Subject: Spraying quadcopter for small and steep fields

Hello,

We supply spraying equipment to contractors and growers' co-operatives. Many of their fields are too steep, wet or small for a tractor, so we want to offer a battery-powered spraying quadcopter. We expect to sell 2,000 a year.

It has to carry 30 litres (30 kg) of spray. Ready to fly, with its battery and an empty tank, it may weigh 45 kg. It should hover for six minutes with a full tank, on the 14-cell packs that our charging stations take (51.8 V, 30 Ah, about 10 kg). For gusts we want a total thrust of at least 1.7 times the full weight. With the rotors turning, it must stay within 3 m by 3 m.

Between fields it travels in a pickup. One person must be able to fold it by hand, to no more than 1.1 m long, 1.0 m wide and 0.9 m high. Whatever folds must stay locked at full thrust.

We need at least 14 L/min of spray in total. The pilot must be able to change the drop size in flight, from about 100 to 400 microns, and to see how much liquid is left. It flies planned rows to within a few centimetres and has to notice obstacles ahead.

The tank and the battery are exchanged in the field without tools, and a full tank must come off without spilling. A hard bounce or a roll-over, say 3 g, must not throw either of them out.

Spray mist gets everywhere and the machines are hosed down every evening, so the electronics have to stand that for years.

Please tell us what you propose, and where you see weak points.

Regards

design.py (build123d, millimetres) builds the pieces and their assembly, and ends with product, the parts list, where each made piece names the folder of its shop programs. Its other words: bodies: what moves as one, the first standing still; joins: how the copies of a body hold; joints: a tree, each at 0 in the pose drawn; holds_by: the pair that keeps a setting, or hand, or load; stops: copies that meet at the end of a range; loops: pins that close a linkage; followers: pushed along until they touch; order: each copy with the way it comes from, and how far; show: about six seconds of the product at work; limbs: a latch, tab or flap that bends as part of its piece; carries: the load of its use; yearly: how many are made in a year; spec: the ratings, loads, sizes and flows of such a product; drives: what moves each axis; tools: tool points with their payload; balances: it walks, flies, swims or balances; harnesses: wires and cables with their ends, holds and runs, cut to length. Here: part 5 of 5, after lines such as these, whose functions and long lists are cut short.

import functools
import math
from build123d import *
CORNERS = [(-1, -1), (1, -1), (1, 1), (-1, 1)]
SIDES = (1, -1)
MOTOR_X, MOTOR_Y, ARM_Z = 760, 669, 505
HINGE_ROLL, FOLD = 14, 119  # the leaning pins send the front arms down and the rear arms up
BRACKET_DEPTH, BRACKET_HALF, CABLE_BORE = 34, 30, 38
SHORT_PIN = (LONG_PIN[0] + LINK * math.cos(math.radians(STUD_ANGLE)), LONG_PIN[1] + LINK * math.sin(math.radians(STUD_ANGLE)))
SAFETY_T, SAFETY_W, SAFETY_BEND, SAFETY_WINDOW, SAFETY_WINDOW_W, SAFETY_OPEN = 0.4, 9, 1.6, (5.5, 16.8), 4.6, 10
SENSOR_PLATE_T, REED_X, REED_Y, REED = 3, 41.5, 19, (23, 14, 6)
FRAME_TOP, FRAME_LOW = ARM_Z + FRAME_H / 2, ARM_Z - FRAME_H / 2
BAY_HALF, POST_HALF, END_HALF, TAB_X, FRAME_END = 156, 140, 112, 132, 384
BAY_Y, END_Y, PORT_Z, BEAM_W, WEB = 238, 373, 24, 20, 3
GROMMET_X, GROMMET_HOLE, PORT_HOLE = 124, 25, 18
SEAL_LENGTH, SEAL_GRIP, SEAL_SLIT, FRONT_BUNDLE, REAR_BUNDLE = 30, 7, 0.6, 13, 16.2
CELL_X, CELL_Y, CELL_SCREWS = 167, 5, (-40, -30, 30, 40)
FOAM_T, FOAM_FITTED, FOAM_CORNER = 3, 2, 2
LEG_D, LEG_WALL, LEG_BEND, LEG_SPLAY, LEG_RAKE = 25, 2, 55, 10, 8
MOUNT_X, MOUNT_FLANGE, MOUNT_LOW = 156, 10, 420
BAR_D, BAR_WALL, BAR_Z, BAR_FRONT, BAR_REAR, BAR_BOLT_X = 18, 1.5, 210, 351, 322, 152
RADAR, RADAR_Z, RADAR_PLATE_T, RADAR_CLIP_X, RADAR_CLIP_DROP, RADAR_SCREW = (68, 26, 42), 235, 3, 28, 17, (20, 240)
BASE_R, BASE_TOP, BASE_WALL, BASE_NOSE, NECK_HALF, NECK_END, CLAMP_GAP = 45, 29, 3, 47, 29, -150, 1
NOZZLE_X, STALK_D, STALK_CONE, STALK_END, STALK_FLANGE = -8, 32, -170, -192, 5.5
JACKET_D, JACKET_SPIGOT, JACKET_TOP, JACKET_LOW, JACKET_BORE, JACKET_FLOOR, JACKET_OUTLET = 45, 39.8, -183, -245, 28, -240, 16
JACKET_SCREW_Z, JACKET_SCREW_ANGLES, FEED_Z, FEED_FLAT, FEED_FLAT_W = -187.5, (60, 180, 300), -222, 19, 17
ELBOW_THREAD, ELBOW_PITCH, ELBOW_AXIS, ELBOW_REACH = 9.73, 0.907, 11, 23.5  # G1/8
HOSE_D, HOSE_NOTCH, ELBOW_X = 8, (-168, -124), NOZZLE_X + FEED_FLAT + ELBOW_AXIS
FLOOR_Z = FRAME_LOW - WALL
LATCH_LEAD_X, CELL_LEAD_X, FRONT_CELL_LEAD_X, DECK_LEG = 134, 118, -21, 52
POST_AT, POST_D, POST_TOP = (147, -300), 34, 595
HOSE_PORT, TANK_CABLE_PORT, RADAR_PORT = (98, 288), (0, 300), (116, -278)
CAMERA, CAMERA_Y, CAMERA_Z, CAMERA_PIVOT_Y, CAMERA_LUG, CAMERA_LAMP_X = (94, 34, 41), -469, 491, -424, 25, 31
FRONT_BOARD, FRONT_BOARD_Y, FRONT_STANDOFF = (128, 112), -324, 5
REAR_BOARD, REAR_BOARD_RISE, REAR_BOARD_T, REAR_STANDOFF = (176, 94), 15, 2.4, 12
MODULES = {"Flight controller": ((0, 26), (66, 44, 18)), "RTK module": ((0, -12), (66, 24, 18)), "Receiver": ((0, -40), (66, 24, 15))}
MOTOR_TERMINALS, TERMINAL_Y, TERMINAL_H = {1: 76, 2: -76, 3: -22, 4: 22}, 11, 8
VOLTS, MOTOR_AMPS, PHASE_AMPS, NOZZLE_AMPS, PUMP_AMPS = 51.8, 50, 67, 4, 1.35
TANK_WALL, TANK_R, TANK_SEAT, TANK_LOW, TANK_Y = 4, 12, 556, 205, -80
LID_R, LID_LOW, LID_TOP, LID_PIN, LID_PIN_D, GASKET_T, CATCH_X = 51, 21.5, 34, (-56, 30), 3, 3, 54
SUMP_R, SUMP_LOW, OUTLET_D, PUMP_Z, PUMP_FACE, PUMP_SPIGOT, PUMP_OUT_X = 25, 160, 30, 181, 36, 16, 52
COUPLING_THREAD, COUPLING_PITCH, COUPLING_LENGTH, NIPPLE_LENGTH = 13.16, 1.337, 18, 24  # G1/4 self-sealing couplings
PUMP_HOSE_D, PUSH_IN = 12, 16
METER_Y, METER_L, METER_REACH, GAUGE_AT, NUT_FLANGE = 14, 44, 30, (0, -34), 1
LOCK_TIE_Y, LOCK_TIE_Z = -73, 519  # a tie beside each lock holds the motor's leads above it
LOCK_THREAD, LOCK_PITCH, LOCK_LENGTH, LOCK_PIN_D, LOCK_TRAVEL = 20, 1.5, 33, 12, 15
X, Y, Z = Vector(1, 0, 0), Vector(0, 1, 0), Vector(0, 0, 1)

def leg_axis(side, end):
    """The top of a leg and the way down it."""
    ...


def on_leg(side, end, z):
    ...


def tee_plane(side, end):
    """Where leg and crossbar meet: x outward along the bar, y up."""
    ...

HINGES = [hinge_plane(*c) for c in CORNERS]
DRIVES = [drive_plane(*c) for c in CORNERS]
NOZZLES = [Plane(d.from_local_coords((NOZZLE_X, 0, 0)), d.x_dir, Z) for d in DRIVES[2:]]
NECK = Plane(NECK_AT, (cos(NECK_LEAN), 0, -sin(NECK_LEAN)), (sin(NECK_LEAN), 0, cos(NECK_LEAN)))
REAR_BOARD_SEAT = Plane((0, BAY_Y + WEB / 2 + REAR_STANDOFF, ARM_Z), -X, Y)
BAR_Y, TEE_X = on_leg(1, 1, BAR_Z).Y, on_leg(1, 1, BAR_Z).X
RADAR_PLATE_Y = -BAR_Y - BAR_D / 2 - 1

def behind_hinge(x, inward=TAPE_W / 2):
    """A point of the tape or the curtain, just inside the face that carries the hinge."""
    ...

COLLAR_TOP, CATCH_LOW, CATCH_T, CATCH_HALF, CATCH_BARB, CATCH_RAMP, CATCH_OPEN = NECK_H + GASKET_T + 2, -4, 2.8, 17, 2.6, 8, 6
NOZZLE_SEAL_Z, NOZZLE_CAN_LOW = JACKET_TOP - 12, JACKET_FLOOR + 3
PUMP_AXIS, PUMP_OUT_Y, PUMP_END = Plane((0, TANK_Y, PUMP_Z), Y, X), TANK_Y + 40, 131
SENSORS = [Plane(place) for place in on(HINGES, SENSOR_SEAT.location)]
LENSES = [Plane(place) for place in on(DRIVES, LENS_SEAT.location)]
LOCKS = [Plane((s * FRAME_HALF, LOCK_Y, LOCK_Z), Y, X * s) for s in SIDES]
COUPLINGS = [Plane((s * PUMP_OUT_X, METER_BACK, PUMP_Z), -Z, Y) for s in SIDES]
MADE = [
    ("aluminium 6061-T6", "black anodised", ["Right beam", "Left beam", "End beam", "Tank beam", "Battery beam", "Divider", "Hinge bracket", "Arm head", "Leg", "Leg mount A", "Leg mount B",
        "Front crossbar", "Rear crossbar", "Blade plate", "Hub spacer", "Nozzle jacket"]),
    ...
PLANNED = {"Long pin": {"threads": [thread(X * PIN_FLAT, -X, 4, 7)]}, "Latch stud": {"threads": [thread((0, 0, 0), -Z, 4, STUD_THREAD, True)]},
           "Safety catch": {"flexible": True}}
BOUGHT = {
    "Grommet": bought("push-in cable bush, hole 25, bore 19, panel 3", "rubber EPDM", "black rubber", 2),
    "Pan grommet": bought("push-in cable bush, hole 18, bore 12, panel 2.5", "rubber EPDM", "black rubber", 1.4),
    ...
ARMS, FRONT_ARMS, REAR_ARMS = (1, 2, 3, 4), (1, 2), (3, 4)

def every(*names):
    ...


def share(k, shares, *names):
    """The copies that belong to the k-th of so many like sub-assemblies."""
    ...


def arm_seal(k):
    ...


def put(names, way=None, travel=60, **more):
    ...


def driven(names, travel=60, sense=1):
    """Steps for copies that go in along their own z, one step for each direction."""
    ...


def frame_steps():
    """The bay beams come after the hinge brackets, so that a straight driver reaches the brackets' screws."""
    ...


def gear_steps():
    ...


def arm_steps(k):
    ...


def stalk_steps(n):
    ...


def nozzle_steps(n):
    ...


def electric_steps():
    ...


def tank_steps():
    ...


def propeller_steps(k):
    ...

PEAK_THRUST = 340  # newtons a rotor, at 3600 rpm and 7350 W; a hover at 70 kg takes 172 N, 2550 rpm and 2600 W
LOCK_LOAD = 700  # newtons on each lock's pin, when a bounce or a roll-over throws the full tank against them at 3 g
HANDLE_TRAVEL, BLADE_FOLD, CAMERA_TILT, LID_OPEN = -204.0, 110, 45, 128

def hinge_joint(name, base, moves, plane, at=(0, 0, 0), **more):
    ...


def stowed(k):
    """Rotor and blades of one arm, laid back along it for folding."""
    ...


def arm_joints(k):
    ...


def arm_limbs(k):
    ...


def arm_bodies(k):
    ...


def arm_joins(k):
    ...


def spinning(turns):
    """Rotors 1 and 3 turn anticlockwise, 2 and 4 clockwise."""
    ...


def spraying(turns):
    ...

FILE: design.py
# ---- Wiring and hoses
# VBAT 51.8 V, 210 A in a hover and 580 A for seconds: battery (its BMS is the main switch and cuts all drives) > 600 A socket > planes of the rear board
#   motors 1 to 4, 50 A each, 142 A peak: 160 A terminals J11..J14 > harnesses Extension (front) and Arm > speed controller > harness Phases, 67 A, 164 A peak;
#     ten seconds at the peak warm the planes by 30 K, and the AWG8 silicone leads by 20 K
#   nozzle motors, 4 A, 10 A peak: slow 8 A fuses > J6, J7 > harness Arm > driver in the motor, speed by PWM
#   pumps, flow meter and level gauge, 2.7 A: 4 A fuse > J8 > harness Tank > the meter's hub > harnesses Pump and Level
#   front board, 0.5 A: 2 A fuse > J9 > harness Link > flight controller, receiver and both converters
#   The fuses are sand-filled ceramic 5 x 20 in clips, and break 1500 A at 150 V DC.
# Two CAN buses: MOTOR joins only the flight controller and the four speed controllers; the other has the boards' sensors, radar, battery and tank.
# 12 V, 1 A (front board): camera and lamps J10, radar J9.   12 V, 0.1 A (each speed controller): harness Lamp
# 5 V, 1 A (each board): RTK module, 3.3 V regulator.   3.3 V: controller, CAN, latch sensors J4 and J5, load cells J6..J8 of the front board
# Free lengths from hold to hold. The arms' runs have some slack in the tube, which the fold takes up.
FREE = {"front arm": [700], "front signal": [90], "front power": [36], "extension": [114, 80, 105, 125, 150], "controller": [60], "nozzle": [280], "nozzle hose": [333], "rear arm": [652],
        "rear power": [115], "rear signal": [125], "nozzle plug": [105], "tank hose": [340, 244], "phases": [75], "lamp": [140],
        "latch 1": [27, 120, 75], "latch 2": [27, 60, 75], "latch 3": [27, 125, 115], "latch 4": [27, 65, 115],
        "antenna": [105], "side cell": [68, 80, 76, 92], "pump": [90], "pump hose": [56], "link": [260, 60, 87, 87, 280], "front cell": [75, 145], "camera": [200],
        "radar": [50, 30.4, 120, 88, 68, 130, 120], "tank": [230, 400], "level": [55]}
# An arm's leads go down its tube with the drive, and are plugged in once the arm is hung and its seal is round them. The body's are laid before the arms come.
WIRED = "Pan grommet-1"


def run(name, *way):
    """Ends and holds in turn, with the points between them; the free lengths come from FREE."""
    lengths, steps = iter(FREE[name]), []
    for step in way[:-1]:
        steps += [step, next(lengths)] if isinstance(step, str) else [Vector(step)]
    return [*steps, way[-1]]


def end_on(copy, by, at, out, **more):
    return {"on": copy, "by": by, "at": Vector(at), "out": Vector(out).normalized(), **more}


def socket(end, ref):
    return {"board": "Front board-1" if end < 0 else "Rear board-1", "ref": f"J{ref}", "keyed": "each lead reaches only its own socket"}


def cores(nets, colours, amps=(), first=1):
    return [[net, str(first + k), str(1 + k), colour, (*amps, *[0.05] * 6)[k]] for k, (net, colour) in enumerate(zip(nets.split(), colours.split()))]


def beam_ties(side, z, stand_off, spots):
    beam = "Right beam-1" if side > 0 else "Left beam-1"
    return {f"tie {n}": {"tie": beam, "at": [side * (BAY_HALF - stand_off), y, z], "along": Y} for n, y in enumerate(spots, 1)}


def through_grommet(side, end, z):
    """From a compartment into the bay."""
    return [(side * x, end * y, ARM_Z + z) for x, y in ((GROMMET_X - 2, BAY_Y + 10), (GROMMET_X, BAY_Y), (GROMMET_X + 5, 208), (144, 180))]


def ring_lugs(k, **more):
    poles = {pin: REAR_BOARD_SEAT.from_local_coords((MOTOR_TERMINALS[k], y, REAR_BOARD_T + TERMINAL_H)) for pin, y in (("1", TERMINAL_Y), ("2", -TERMINAL_Y))}
    return end_on(f"Motor terminal-{k}", "ring M5", (poles["1"] + poles["2"]) / 2, X * CORNERS[k - 1][0], row=Y, pins=poles, **more)


def bullets(k, way, mates, **more):
    """Shrouded 7 mm plugs, where a front arm's leads meet their extension."""
    return {"by": "bullet", "at": Vector(CORNERS[k - 1][0] * 118, -267, ARM_Z + 2), "out": way, "row": Z, "pitch": 9, "mates": mates, "amps": 150, "mm2": 10,
            "keyed": "plus is the pin, minus the socket", **more}


def braided(way):
    return {"via": way, "cover": "braid"}


MOTOR_WIRES = [("VBAT", "AWG8 silicone red", MOTOR_AMPS), ("GND", "AWG8 silicone black", MOTOR_AMPS)]


def extension(k):
    """A front motor's supply keeps to its own side beam, away from the compass."""
    side = CORNERS[k - 1][0]
    ties = beam_ties(side, ARM_Z, 5.9, (-150, LOCK_TIE_Y, 29, 150))
    ties["tie 2"]["at"][2] = LOCK_TIE_Z
    return lead(f"Extension {k}", "extension", bullets(k, Y, f"Arm {k}.power"), ring_lugs(k), [*through_grommet(side, -1, 3), *ties, *through_grommet(side, 1, 3)[::-1]],
                holds=ties, cover="braid", wires=MOTOR_WIRES)


def arm_harness(k):
    (side, end), hinge, at, hung = CORNERS[k - 1], HINGES[k - 1], DRIVES[k - 1].from_local_coords, {"after": arm_seal(k)}
    ends = {"esc": end_on(f"Speed controller-{k}", "lead", at((-85, 0, BASE_TOP)), -Z, row=DRIVES[k - 1].y_dir),
            "power": bullets(k, -Y, f"Extension {k}.a", **hung) if end < 0 else ring_lugs(k, **hung), "can": {**socket(end, 3 - k % 2), **hung}}
    holds = {"seal": {"by": arm_seal(k), "at": hinge.from_local_coords((SEAL_GRIP / 2 - BRACKET_DEPTH - SEAL_LENGTH, 0, 0)), "along": hinge.x_dir, **hung}}
    tube = [at((-110, 0, 0)), at((-300, 0, 0)), hinge.from_local_coords((100, 0, 0)), hinge.origin]
    wires = [[net, f"esc.{pin}", f"power.{pin}", *more] for pin, (net, *more) in enumerate(MOTOR_WIRES, 1)]
    cables = [{"kind": "3x0.14 screened cable", "d": 4, "from": "esc", "to": "can", "cores": cores("MOTOR_H MOTOR_L GND", "yellow green black", first=3)}]
    if end < 0:
        runs = [braided(run("front arm", "esc", *tube, "seal")), run("front signal", "seal", (side * 98, -297, 528), "can"), run("front power", "seal", "power")]
    else:
        n = k - 2
        ends.update(nozzle=end_on(f"Nozzle motor-{n}", "MR30", at((NOZZLE_X, 0, JACKET_TOP + 1)), Z, row=hinge.x_dir), drive={**socket(end, 5 + n), **hung},
                    elbow=end_on(f"Nozzle elbow-{n}", "fitting", at((ELBOW_X, 0, FEED_Z + 6)), Z),
                    meter=end_on(f"Hose nipple-{n}", "fitting", COUPLINGS[n - 1].from_local_coords((0, 0, COUPLING_LENGTH + NIPPLE_LENGTH - PUSH_IN)), Y, after=f"Hose nipple-{n}"))
        holds.update(fork={"at": at((-125, 0, -6)), "along": hinge.x_dir},
                     bar={"tie": "Rear crossbar-1", "at": [side * 60, BAR_Y, BAR_Z + (BAR_D + HOSE_D) / 2 + 0.2], "along": X, **hung})
        runs = [run("controller", "esc", "fork"), run("nozzle", "nozzle", at((NOZZLE_X - 5, 0, -40)), at((-34, 5, -22)), at((-80, 8, -14)), "fork"),
                run("nozzle hose", "elbow", at((ELBOW_X, 0, -192)), at((NOZZLE_X + 20, 0, -156)), at((NOZZLE_X + 5, 0, -116)), at((NOZZLE_X + 5, 0, -44)),
                    at((-28, 0, -12)), at((-70, 0, -14)), "fork"),
                braided(run("rear arm", "fork", *tube[1:], "seal")), run("rear power", "seal", (side * 80, 280, ARM_Z), "power"),
                run("rear signal", "seal", (side * 85, 298, 522), (side * 52, 286, 534), "can"), run("nozzle plug", "seal", (side * 85, 295, 535), "drive"),
                run("tank hose", "seal", (side * HOSE_PORT[0], HOSE_PORT[1], FLOOR_Z), (side * 100, BAR_Y + 4, 262), "bar", (side * 24, BAR_Y - 40, 218), "meter")]
        wires += [[net, f"nozzle.{pin}", f"drive.{pin}", size, amps] for pin, (net, size, amps) in enumerate(
            [(f"NOZZLE{n - 1}", "AWG18 silicone red", NOZZLE_AMPS), ("GND", "AWG18 silicone black", NOZZLE_AMPS), (f"PWM{n - 1}", "AWG22 silicone white", 0.01)], 1)]
        cables += [{"kind": "black PU hose 8x6", "colour": "black", "d": HOSE_D, "from": "elbow", "to": "meter"}]
    return {"name": f"Arm {k}", "after": f"Tube clamp-{k}", "ends": ends, "holds": holds, "runs": runs, "wires": wires, "cables": cables}


def lead(name, kind, a, b, way, after=WIRED, holds=None, cover=None, wires=(), cable=None):
    """A harness of one run."""
    return {"name": name, "after": after, "ends": {"a": a, "b": b}, "holds": holds or {}, "runs": [{"via": run(kind, "a", *way, "b"), **({"cover": cover} if cover else {})}],
            "wires": [[net, f"a.{pin}", f"b.{pin}", *more] for pin, (net, *more) in enumerate(wires, 1)], "cables": [{"from": "a", "to": "b", **cable}] if cable else []}


def arm_leads(k):
    (side, end), drive, sensor = CORNERS[k - 1], DRIVES[k - 1], SENSORS[k - 1]
    at, on_plate, controller = drive.from_local_coords, sensor.from_local_coords, f"Speed controller-{k}"
    round_boss = [on_plate(p) for p in ((-20, 21, 1), (-26, 10, 7), (-24, -12, 7), (-26, -34, 0))] if sensor.y_dir.Z < 0 else []
    inboard = [(side * 100, -328, 549)] if end < 0 else [(side * 90, 325, 541)]
    return [lead(f"Phases {k}", "phases", end_on(f"Motor foot-{k}", "lead", at((-28, 0, BASE_TOP)), -Z, row=drive.y_dir, pitch=6.5),
                 end_on(controller, "solder", at((-72, 0, BASE_TOP)), -Z, row=drive.y_dir, pitch=6.5), [at((-50, 0, 4))], controller,
                 wires=[(net, f"AWG8 silicone {colour}", PHASE_AMPS) for net, colour in zip("UVW", ("blue", "yellow", "orange"))]),
            lead(f"Lamp {k}", "lamp", end_on(controller, "lead", at((-77, 11.5, BASE_TOP)), -Z, row=drive.x_dir), {"board": f"Lamp board-{k}", "ref": "J1", "out": -LENSES[k - 1].z_dir},
                 [at((-55, 16, 16)), at((10, 12, 12))], f"Lamp board-{k}", cover="twisted", wires=[("+12V", "AWG26 silicone red", 0.06), ("GND", "AWG26 silicone black", 0.06)]),
            lead(f"Latch {k}", f"latch {k}", end_on(f"Latch sensor-{k}", "lead", on_plate((REED_X - REED[0] / 2, REED_Y + 3.5, -3)), -sensor.x_dir, row=sensor.y_dir),
                 socket(end, 5 - k % 2), ["plate", *round_boss, (side * LATCH_LEAD_X, end * behind_hinge(LATCH_LEAD_X)[1], FRAME_TOP + FOAM_T + 1.5), "tape", *inboard], cover="bonded",
                 holds={"plate": {"by": "tape", "on": f"Sensor plate-{k}", "at": on_plate((4, REED_Y + 3.5, -1.3)), "along": sensor.x_dir},
                        "tape": {"by": "tape", "on": "Right beam-1" if side > 0 else "Left beam-1", "at": [side * 122, end * 348, FRAME_TOP + 1.3], "along": HINGES[k - 1].x_dir}},
                 wires=[("LATCH_" + "BA"[k % 2], "AWG26 silicone white", 0.01), ("GND", "AWG26 silicone black", 0.01)])]


def side_leads(n, side):
    pump = "Right pump-1" if side > 0 else "Left pump-1"
    beam, module_y = pump.replace("pump", "beam"), FRONT_BOARD_Y + MODULES["RTK module"][0][1]
    return [lead(f"Antenna {n}", "antenna", end_on(f"RTK antenna-{n}", "lead", (side * (POST_AT[0] - 7), POST_AT[1], FRAME_TOP + 9), X * -side),
                 end_on("RTK module-1", "SMA", (side * 33, module_y, 563), X * side), [(side * 105, -310, 553), (side * 72, -332, 563)], cable={"kind": "coax RG178", "d": 1.8}),
            lead(f"Load cell {n + 1}", "side cell", end_on(f"Load cell-{n + 1}", "lead", (side * 160.5, CELL_Y - 24, FRAME_TOP + 7), -Y), socket(-1, 8 - n),
                 ["tie 1", "tie 2", "tape", (side * CELL_LEAD_X, -257, FRAME_TOP + 2)], cable=BRIDGE,
                 holds={"tape": {"by": "tape", "on": beam, "at": [side * 142, -236, FRAME_TOP + 1.8], "along": Vector(side, 1).normalized()},
                        **{f"tie {m}": {"tie": beam, "at": [side * 160.5, y, FRAME_TOP + 1.8], "along": Y} for m, y in ((1, -86), (2, -165))}}),
            lead(f"Pump {n}", "pump", end_on(pump, "lead", (side * 118, TANK_Y + 20, PUMP_Z), Y), end_on("Flow meter-1", "M8 4", (side * 68, METER_Y, PUMP_Z), X * side, row=Y),
                 [(side * 122, -10, PUMP_Z)], "Flow meter-1", cable={"kind": "3x0.25 cable", "d": 4, "cores": cores("TANK GND SPEED", "brown blue black", (PUMP_AMPS, PUMP_AMPS))}),
            lead(f"Pump hose {n}", "pump hose", end_on(pump, "fitting", (side * PUMP_OUT_X, PUMP_OUT_Y - PUSH_IN, PUMP_Z), Y),  # the meter slides onto these
                 end_on("Flow meter-1", "fitting", (side * PUMP_OUT_X, METER_Y - METER_REACH + PUSH_IN, PUMP_Z), -Y), [], "Flow meter-1",
                 cable={"kind": "black PU hose 12x8", "colour": "black", "d": PUMP_HOSE_D})]


BRIDGE = {"kind": "5x0.08 screened cable", "d": 3.2, "cores": cores("+3V3 CELL_P CELL_N GND GND", "red green white black grey")}


def body_leads():
    ties = beam_ties(-1, FRAME_LOW + 4, 2.9, (-145, -86, 0, 86))
    colours, front = "red black yellow green", tee_plane(1, -1).z_dir
    up_the_leg = {**{f"bar {n}": {"tie": "Front crossbar-1", "at": [x, -BAR_Y - BAR_D / 2 - 2.2, BAR_Z], "along": X} for n, x in ((1, 80), (2, 110))},
                  **{f"leg {n}": {"tie": "Leg-1", "at": on_leg(1, -1, z) + front * (LEG_D / 2 + 2.2), "along": leg_axis(1, -1)[1]} for n, z in ((1, 275), (2, 360))},
                  "mount": {"by": "tape", "on": "Leg mount A-1", "at": [156, -BAY_Y - 24.5, MOUNT_LOW + 5], "along": Z},
                  "pan": {"by": "tape", "on": "Nose pan-1", "at": [98, -328, FRAME_LOW + 2.2], "along": Y}}
    return [lead("Link", "link", socket(-1, 1), socket(1, 9), [(-92, -328, 549), (-98, -298, 520), (-106, -268, 496), *through_grommet(-1, -1, -6), *ties, (-150, 150, 486),
                                                               *through_grommet(-1, 1, -6)[::-1], (-112, 280, 487), (-78, 282, 481)],
                 holds=ties, cable={"kind": "6x0.22 twisted-pair cable", "d": 5.2, "cores": cores("VIN>AUX GND CANH CANL MOTOR_H MOTOR_L", f"{colours} white blue", (0.5, 0.5))}),
            lead("Load cell 1", "front cell", end_on("Load cell-1", "lead", (-20, -BAY_Y - 9, FRAME_TOP + 6), (0, -1, -0.5)), socket(-1, 8),
                 [(-24, -275, 533), "tape", (-62, -350, 522), (-92, -358, 530)], cable=BRIDGE,
                 holds={"tape": {"by": "tape", "on": "Deck-1", "at": [-40, -310, FRAME_TOP - 1.8], "along": Y}}, after="Rear board screw-1"),
            lead("Camera", "camera", end_on("Camera-1", "lead", (32, CAMERA_Y + CAMERA[1] / 2, CAMERA_Z), Y), socket(-1, 10),
                 [(40, -410, 495), (42, -END_Y, ARM_Z), (60, -345, 510), (90, -352, 532)],
                 cable={"kind": "5x0.14 cable", "d": 4, "cores": cores("+12V GND VIDEO GND LAMPS", "red black yellow brown white", (0.7, 0.7))}),
            lead("Radar", "radar", end_on("Radar-1", "lead", (RADAR[0] / 2, RADAR_PLATE_Y - 7, BAR_Z + 12), X), socket(-1, 9),
                 ["bar 1", "bar 2", (150, -283, 222), (178, -281, 240), "leg 1", "leg 2", "mount", (130, -272, 450), (*RADAR_PORT, FLOOR_Z), (108, -298, 484), "pan", (96, -352, 500), (96, -338, 535)], holds=up_the_leg,
                 cable={"kind": "4x0.14 twisted-pair cable", "d": 4, "cores": cores("+12V GND CANH CANL", colours, (0.25, 0.25))}),
            lead("Tank", "tank", end_on("Flow meter-1", "M12 4", (0, METER_Y + METER_L / 2, PUMP_Z), Y, row=X, after="@tank"), socket(1, 8),
                 [(50, BAR_Y - 35, 188), "bar", (-8, BAR_Y + 22, 225), (*TANK_CABLE_PORT, FLOOR_Z), (0, 304, 515)],
                 holds={"bar": {"tie": "Rear crossbar-1", "at": [26, BAR_Y, BAR_Z - BAR_D / 2 - 2.7], "along": X}},  # slack up to here, as the tank is weighed and unplugged
                 cable={"kind": "4x0.34 twisted-pair cable", "d": 5, "cores": cores("TANK GND CANH CANL", colours, (2 * PUMP_AMPS, 2 * PUMP_AMPS))}),
            lead("Level", "level", end_on("Level gauge-1", "lead", (*GAUGE_AT, TANK_LOW - 10), -Z), end_on("Flow meter-1", "M5 3", (-28, METER_Y - METER_L / 2, 175), -Y, row=X),
                 [(-8, -46, 176)], "Flow meter-1", cover="sleeve", wires=[(net, f"AWG26 silicone {colour}", 0.02) for net, colour in (("+5V", "red"), ("GND", "black"), ("LEVEL", "white"))])]


def harnesses():
    return [*[h for k in ARMS for h in (arm_harness(k), *arm_leads(k))], *map(extension, FRONT_ARMS), *[h for n, side in enumerate(SIDES, 1) for h in side_leads(n, side)],
            *body_leads()]


product = {
    "name": "Agricultural spraying quadcopter, 30 L",
    "yearly": 2000,
    "pieces": {**{name: {"folder": name.lower().replace(" ", "_"), "material": material, "finish": finish, **PLANNED.get(name, {})}
                  for material, finish, names in MADE for name in names}, **BOUGHT},
    "bodies": {"frame": ["Right beam-1"], **{body: parts for k in ARMS for body, parts in arm_bodies(k).items()},
               **{f"disc {n}": share(n, 2, "Nozzle rotor", "Spray disc", "Disc screw") for n in (1, 2)},
               **{f"tank lock {n}": [f"Tank lock pin-{n}"] for n in (1, 2)},
               "impeller 1": ["Right impeller-1"], "impeller 2": ["Left impeller-1"], "camera": every("Camera", "Camera lamp", "Camera lens"), "lid": every("Filler lid", "Vent valve")},
    "joins": [*[join for k in ARMS for join in arm_joins(k)], *[["Tank-1", cell, "rests"] for cell in every("Load cell")],
              *[[nut, "Tank-1", "stake"] for nut in every("Tank nut")], ["Gauge bung-1", "Tank-1", "press"], ["Vent valve-1", "Filler lid-1", "snap"], ["Level gauge-1", "Gauge bung-1", "press"],
              ["Sump-1", "Tank-1", "weld"], ["Filler collar-1", "Tank-1", "weld"], *[[foot, "Tank-1", "weld"] for foot in every("Tank foot")],
              ["Strainer-1", "Tank-1", "rests"], ["Lid pin-1", "Filler collar-1", "press"], *[[part, "Rear board-1", "solder"] for part in every("Battery socket", "Motor terminal")],
              *[[f"{name} tape-{n}", f"{hand} beam-1", "glue"] for name in ("Nose", "Tail") for n, hand in ((1, "Right"), (2, "Left"))],
              *[[foam, "Battery tray-1", "glue"] for foam in every("Battery pad")], *[[bush, "Sump-1", "press"] for bush in every("Pump bush")], ["Outlet filter-1", "Drain plug-1", "press"],
              *[[f"Hose nipple-{n}", f"Tank coupling-{n}", "snap"] for n in (1, 2)],
              ["Battery-1", "Battery clasp-1", "snap"], *[[clip, "Front crossbar-1", "clamp"] for clip in every("Radar clip")]],
    "joints": [*[joint for k in ARMS for joint in arm_joints(k)],
               *[hinge_joint(f"disc {n}", f"arm {n + 2}", f"disc {n}", NOZZLES[n - 1], (0, 0, NOZZLE_CAN_LOW)) for n in (1, 2)],
               *[hinge_joint(f"pump {n}", "frame", f"impeller {n}", PUMP_AXIS, (0, 0, side * 70)) for n, side in enumerate(SIDES, 1)],
               *[{"name": f"tank lock {n}", "type": "slide", "on": "frame", "moves": f"tank lock {n}", "at": lock.origin, "axis": lock.z_dir, "range": [0, LOCK_TRAVEL],
                  "holds_by": share(n, 2, "Tank lock", "Tank lock pin")} for n, lock in enumerate(LOCKS, 1)],
               hinge_joint("camera tilt", "frame", "camera", Plane.YZ, (CAMERA_PIVOT_Y, CAMERA_Z), range=[0, CAMERA_TILT], holds_by=["Camera bracket-1", "Camera-1"]),
               hinge_joint("filler lid", "frame", "lid", Plane(NECK.origin, NECK.x_dir, -Y), LID_PIN, range=[0, LID_OPEN], after={"lid catch": CATCH_OPEN},
                           holds_by=["Filler lid-1", "Filler collar-1"])],
    "limbs": [{"name": "lid catch", "of": "Filler lid-1", "box": [[CATCH_X - 1, -CATCH_HALF - 1, CATCH_LOW - 1], [CATCH_X + CATCH_T + 1, CATCH_HALF + 1, LID_TOP - 4]],
               "at": NECK.from_local_coords((CATCH_X + CATCH_T / 2, 0, LID_TOP - 4)), "axis": -Y, "range": [0, CATCH_OPEN]}, *[limb for k in ARMS for limb in arm_limbs(k)]],
    "followers": [{"joint": jaw, "between": [jaw, f"Arm tube-{k}"], "toward": -1} for k in ARMS for jaw in (f"outer jaw {k}", f"inner jaw {k}")],
    "loops": [{"between": [f"stud {k}", f"handle {k}"], "at": HINGES[k - 1].from_local_coords(SHORT_PIN), "axis": HINGES[k - 1].z_dir} for k in ARMS],
    "stops": [stop for k in ARMS for stop in ({"joint": f"fold {k}", "at": 0, "between": [f"Arm head-{k}", f"Hinge bracket-{k}"]},
                                              {"joint": f"fold {k}", "at": FOLD, "between": [f"Arm tube-{k}", f"Arm clip-{k}"]},
                                              {"joint": f"latch {k}", "at": 0, "between": [f"Latch handle-{k}", f"Arm head-{k}"]})],
    "drives": [*[{"joint": f"rotor {k}", "by": [f"Motor stator-{k}", f"Motor magnets-{k}"], "rated": 8.3, "peak": 16.5, "speed": 29400} for k in ARMS],
               *[{"joint": f"disc {n}", "by": [f"Nozzle motor-{n}", f"Nozzle rotor-{n}"], "rated": 0.1, "peak": 0.3, "speed": 96000} for n in (1, 2)],
               *[{"joint": f"pump {n}", "by": [f"{hand} pump-1", f"{hand} impeller-1"], "rated": 0.045, "peak": 0.1, "speed": 72000} for n, hand in ((1, "Right"), (2, "Left"))]],
    "tools": [{"on": "Tank-1", "at": [0, TANK_Y, 440], "payload_kg": 30}],
    "balances": True,  # it flies
    "carries": [{"on": ["Tank-1"], "newtons": 300}],
    "harnesses": harnesses(),
    "order": [*frame_steps(), *gear_steps(), *electric_steps(), *[step for k in ARMS for step in arm_steps(k)],
              put(every("Base cap")[:2], -Z), *stalk_steps(1), *stalk_steps(2), *driven(every("Base cap screw", "Terminal screw")),
              *nozzle_steps(1), *nozzle_steps(2), *tank_steps(), put(every("Nose cover", "Tail cover"), Z, 200), *driven(every("Cover screw", "Nose screw")),
              put("Battery-1", Z, 340), *[step for k in ARMS for step in propeller_steps(k)]],
    "show": [{"move": {**spinning(4), **spraying(8), "camera tilt": 25}, "light": True, "seconds": 2.5, "steady": True},
             {"move": {**{joint: angle + spinning(4).get(joint, 0) for k in ARMS for joint, angle in stowed(k).items()}, **{f"safety {k}": SAFETY_OPEN for k in ARMS}}, "seconds": 0.7},
             *[{"move": {f"latch {k}": angle for k in arms}, "seconds": 0.7}
               for arms, angle in ((FRONT_ARMS, HANDLE_TRAVEL), (REAR_ARMS, HANDLE_TRAVEL), (REAR_ARMS, 0), (FRONT_ARMS, 0))],
             {"move": {**{joint: 0 for k in ARMS for joint in (*stowed(k), f"safety {k}")}, **spinning(4), "camera tilt": 0}, "seconds": 0.6}],
    "spec": {"grams": 40000, "size": [None, None, 752], "volts": VOLTS, "watts": 10400,
             "loads": [*[{"on": f"Motor base-{k}", "newtons": PEAK_THRUST, "way": Z, "at": DRIVES[k - 1].from_local_coords((0, 0, BASE_TOP))} for k in (2, 3)],
                       *[{"on": f"Tank lock pin-{n}", "newtons": LOCK_LOAD, "way": Z, "at": lock.from_local_coords((0, 0, -LOCK_LENGTH - LOCK_TRAVEL))} for n, lock in enumerate(LOCKS, 1)]],
             "flows": [*[{"of": "water", "bar": 0, "in": [0, TANK_Y, TANK_LOW + 10], "out": [s * PUMP_OUT_X, PUMP_OUT_Y - 2, PUMP_Z], "bore": 6} for s in SIDES],
                       # At 8 L/min the coupling and 1.6 m of 8 x 6 hose take 1 of the pump's 1.5 bar.
                       *[{"of": "water", "bar": 0.5, "in": seat.from_local_coords((ELBOW_X - NOZZLE_X, 0, FEED_Z + ELBOW_REACH - 2)),
                          "out": seat.from_local_coords((5.5, 0, JACKET_LOW + 1)), "bore": 4} for seat in NOZZLES]]},
}
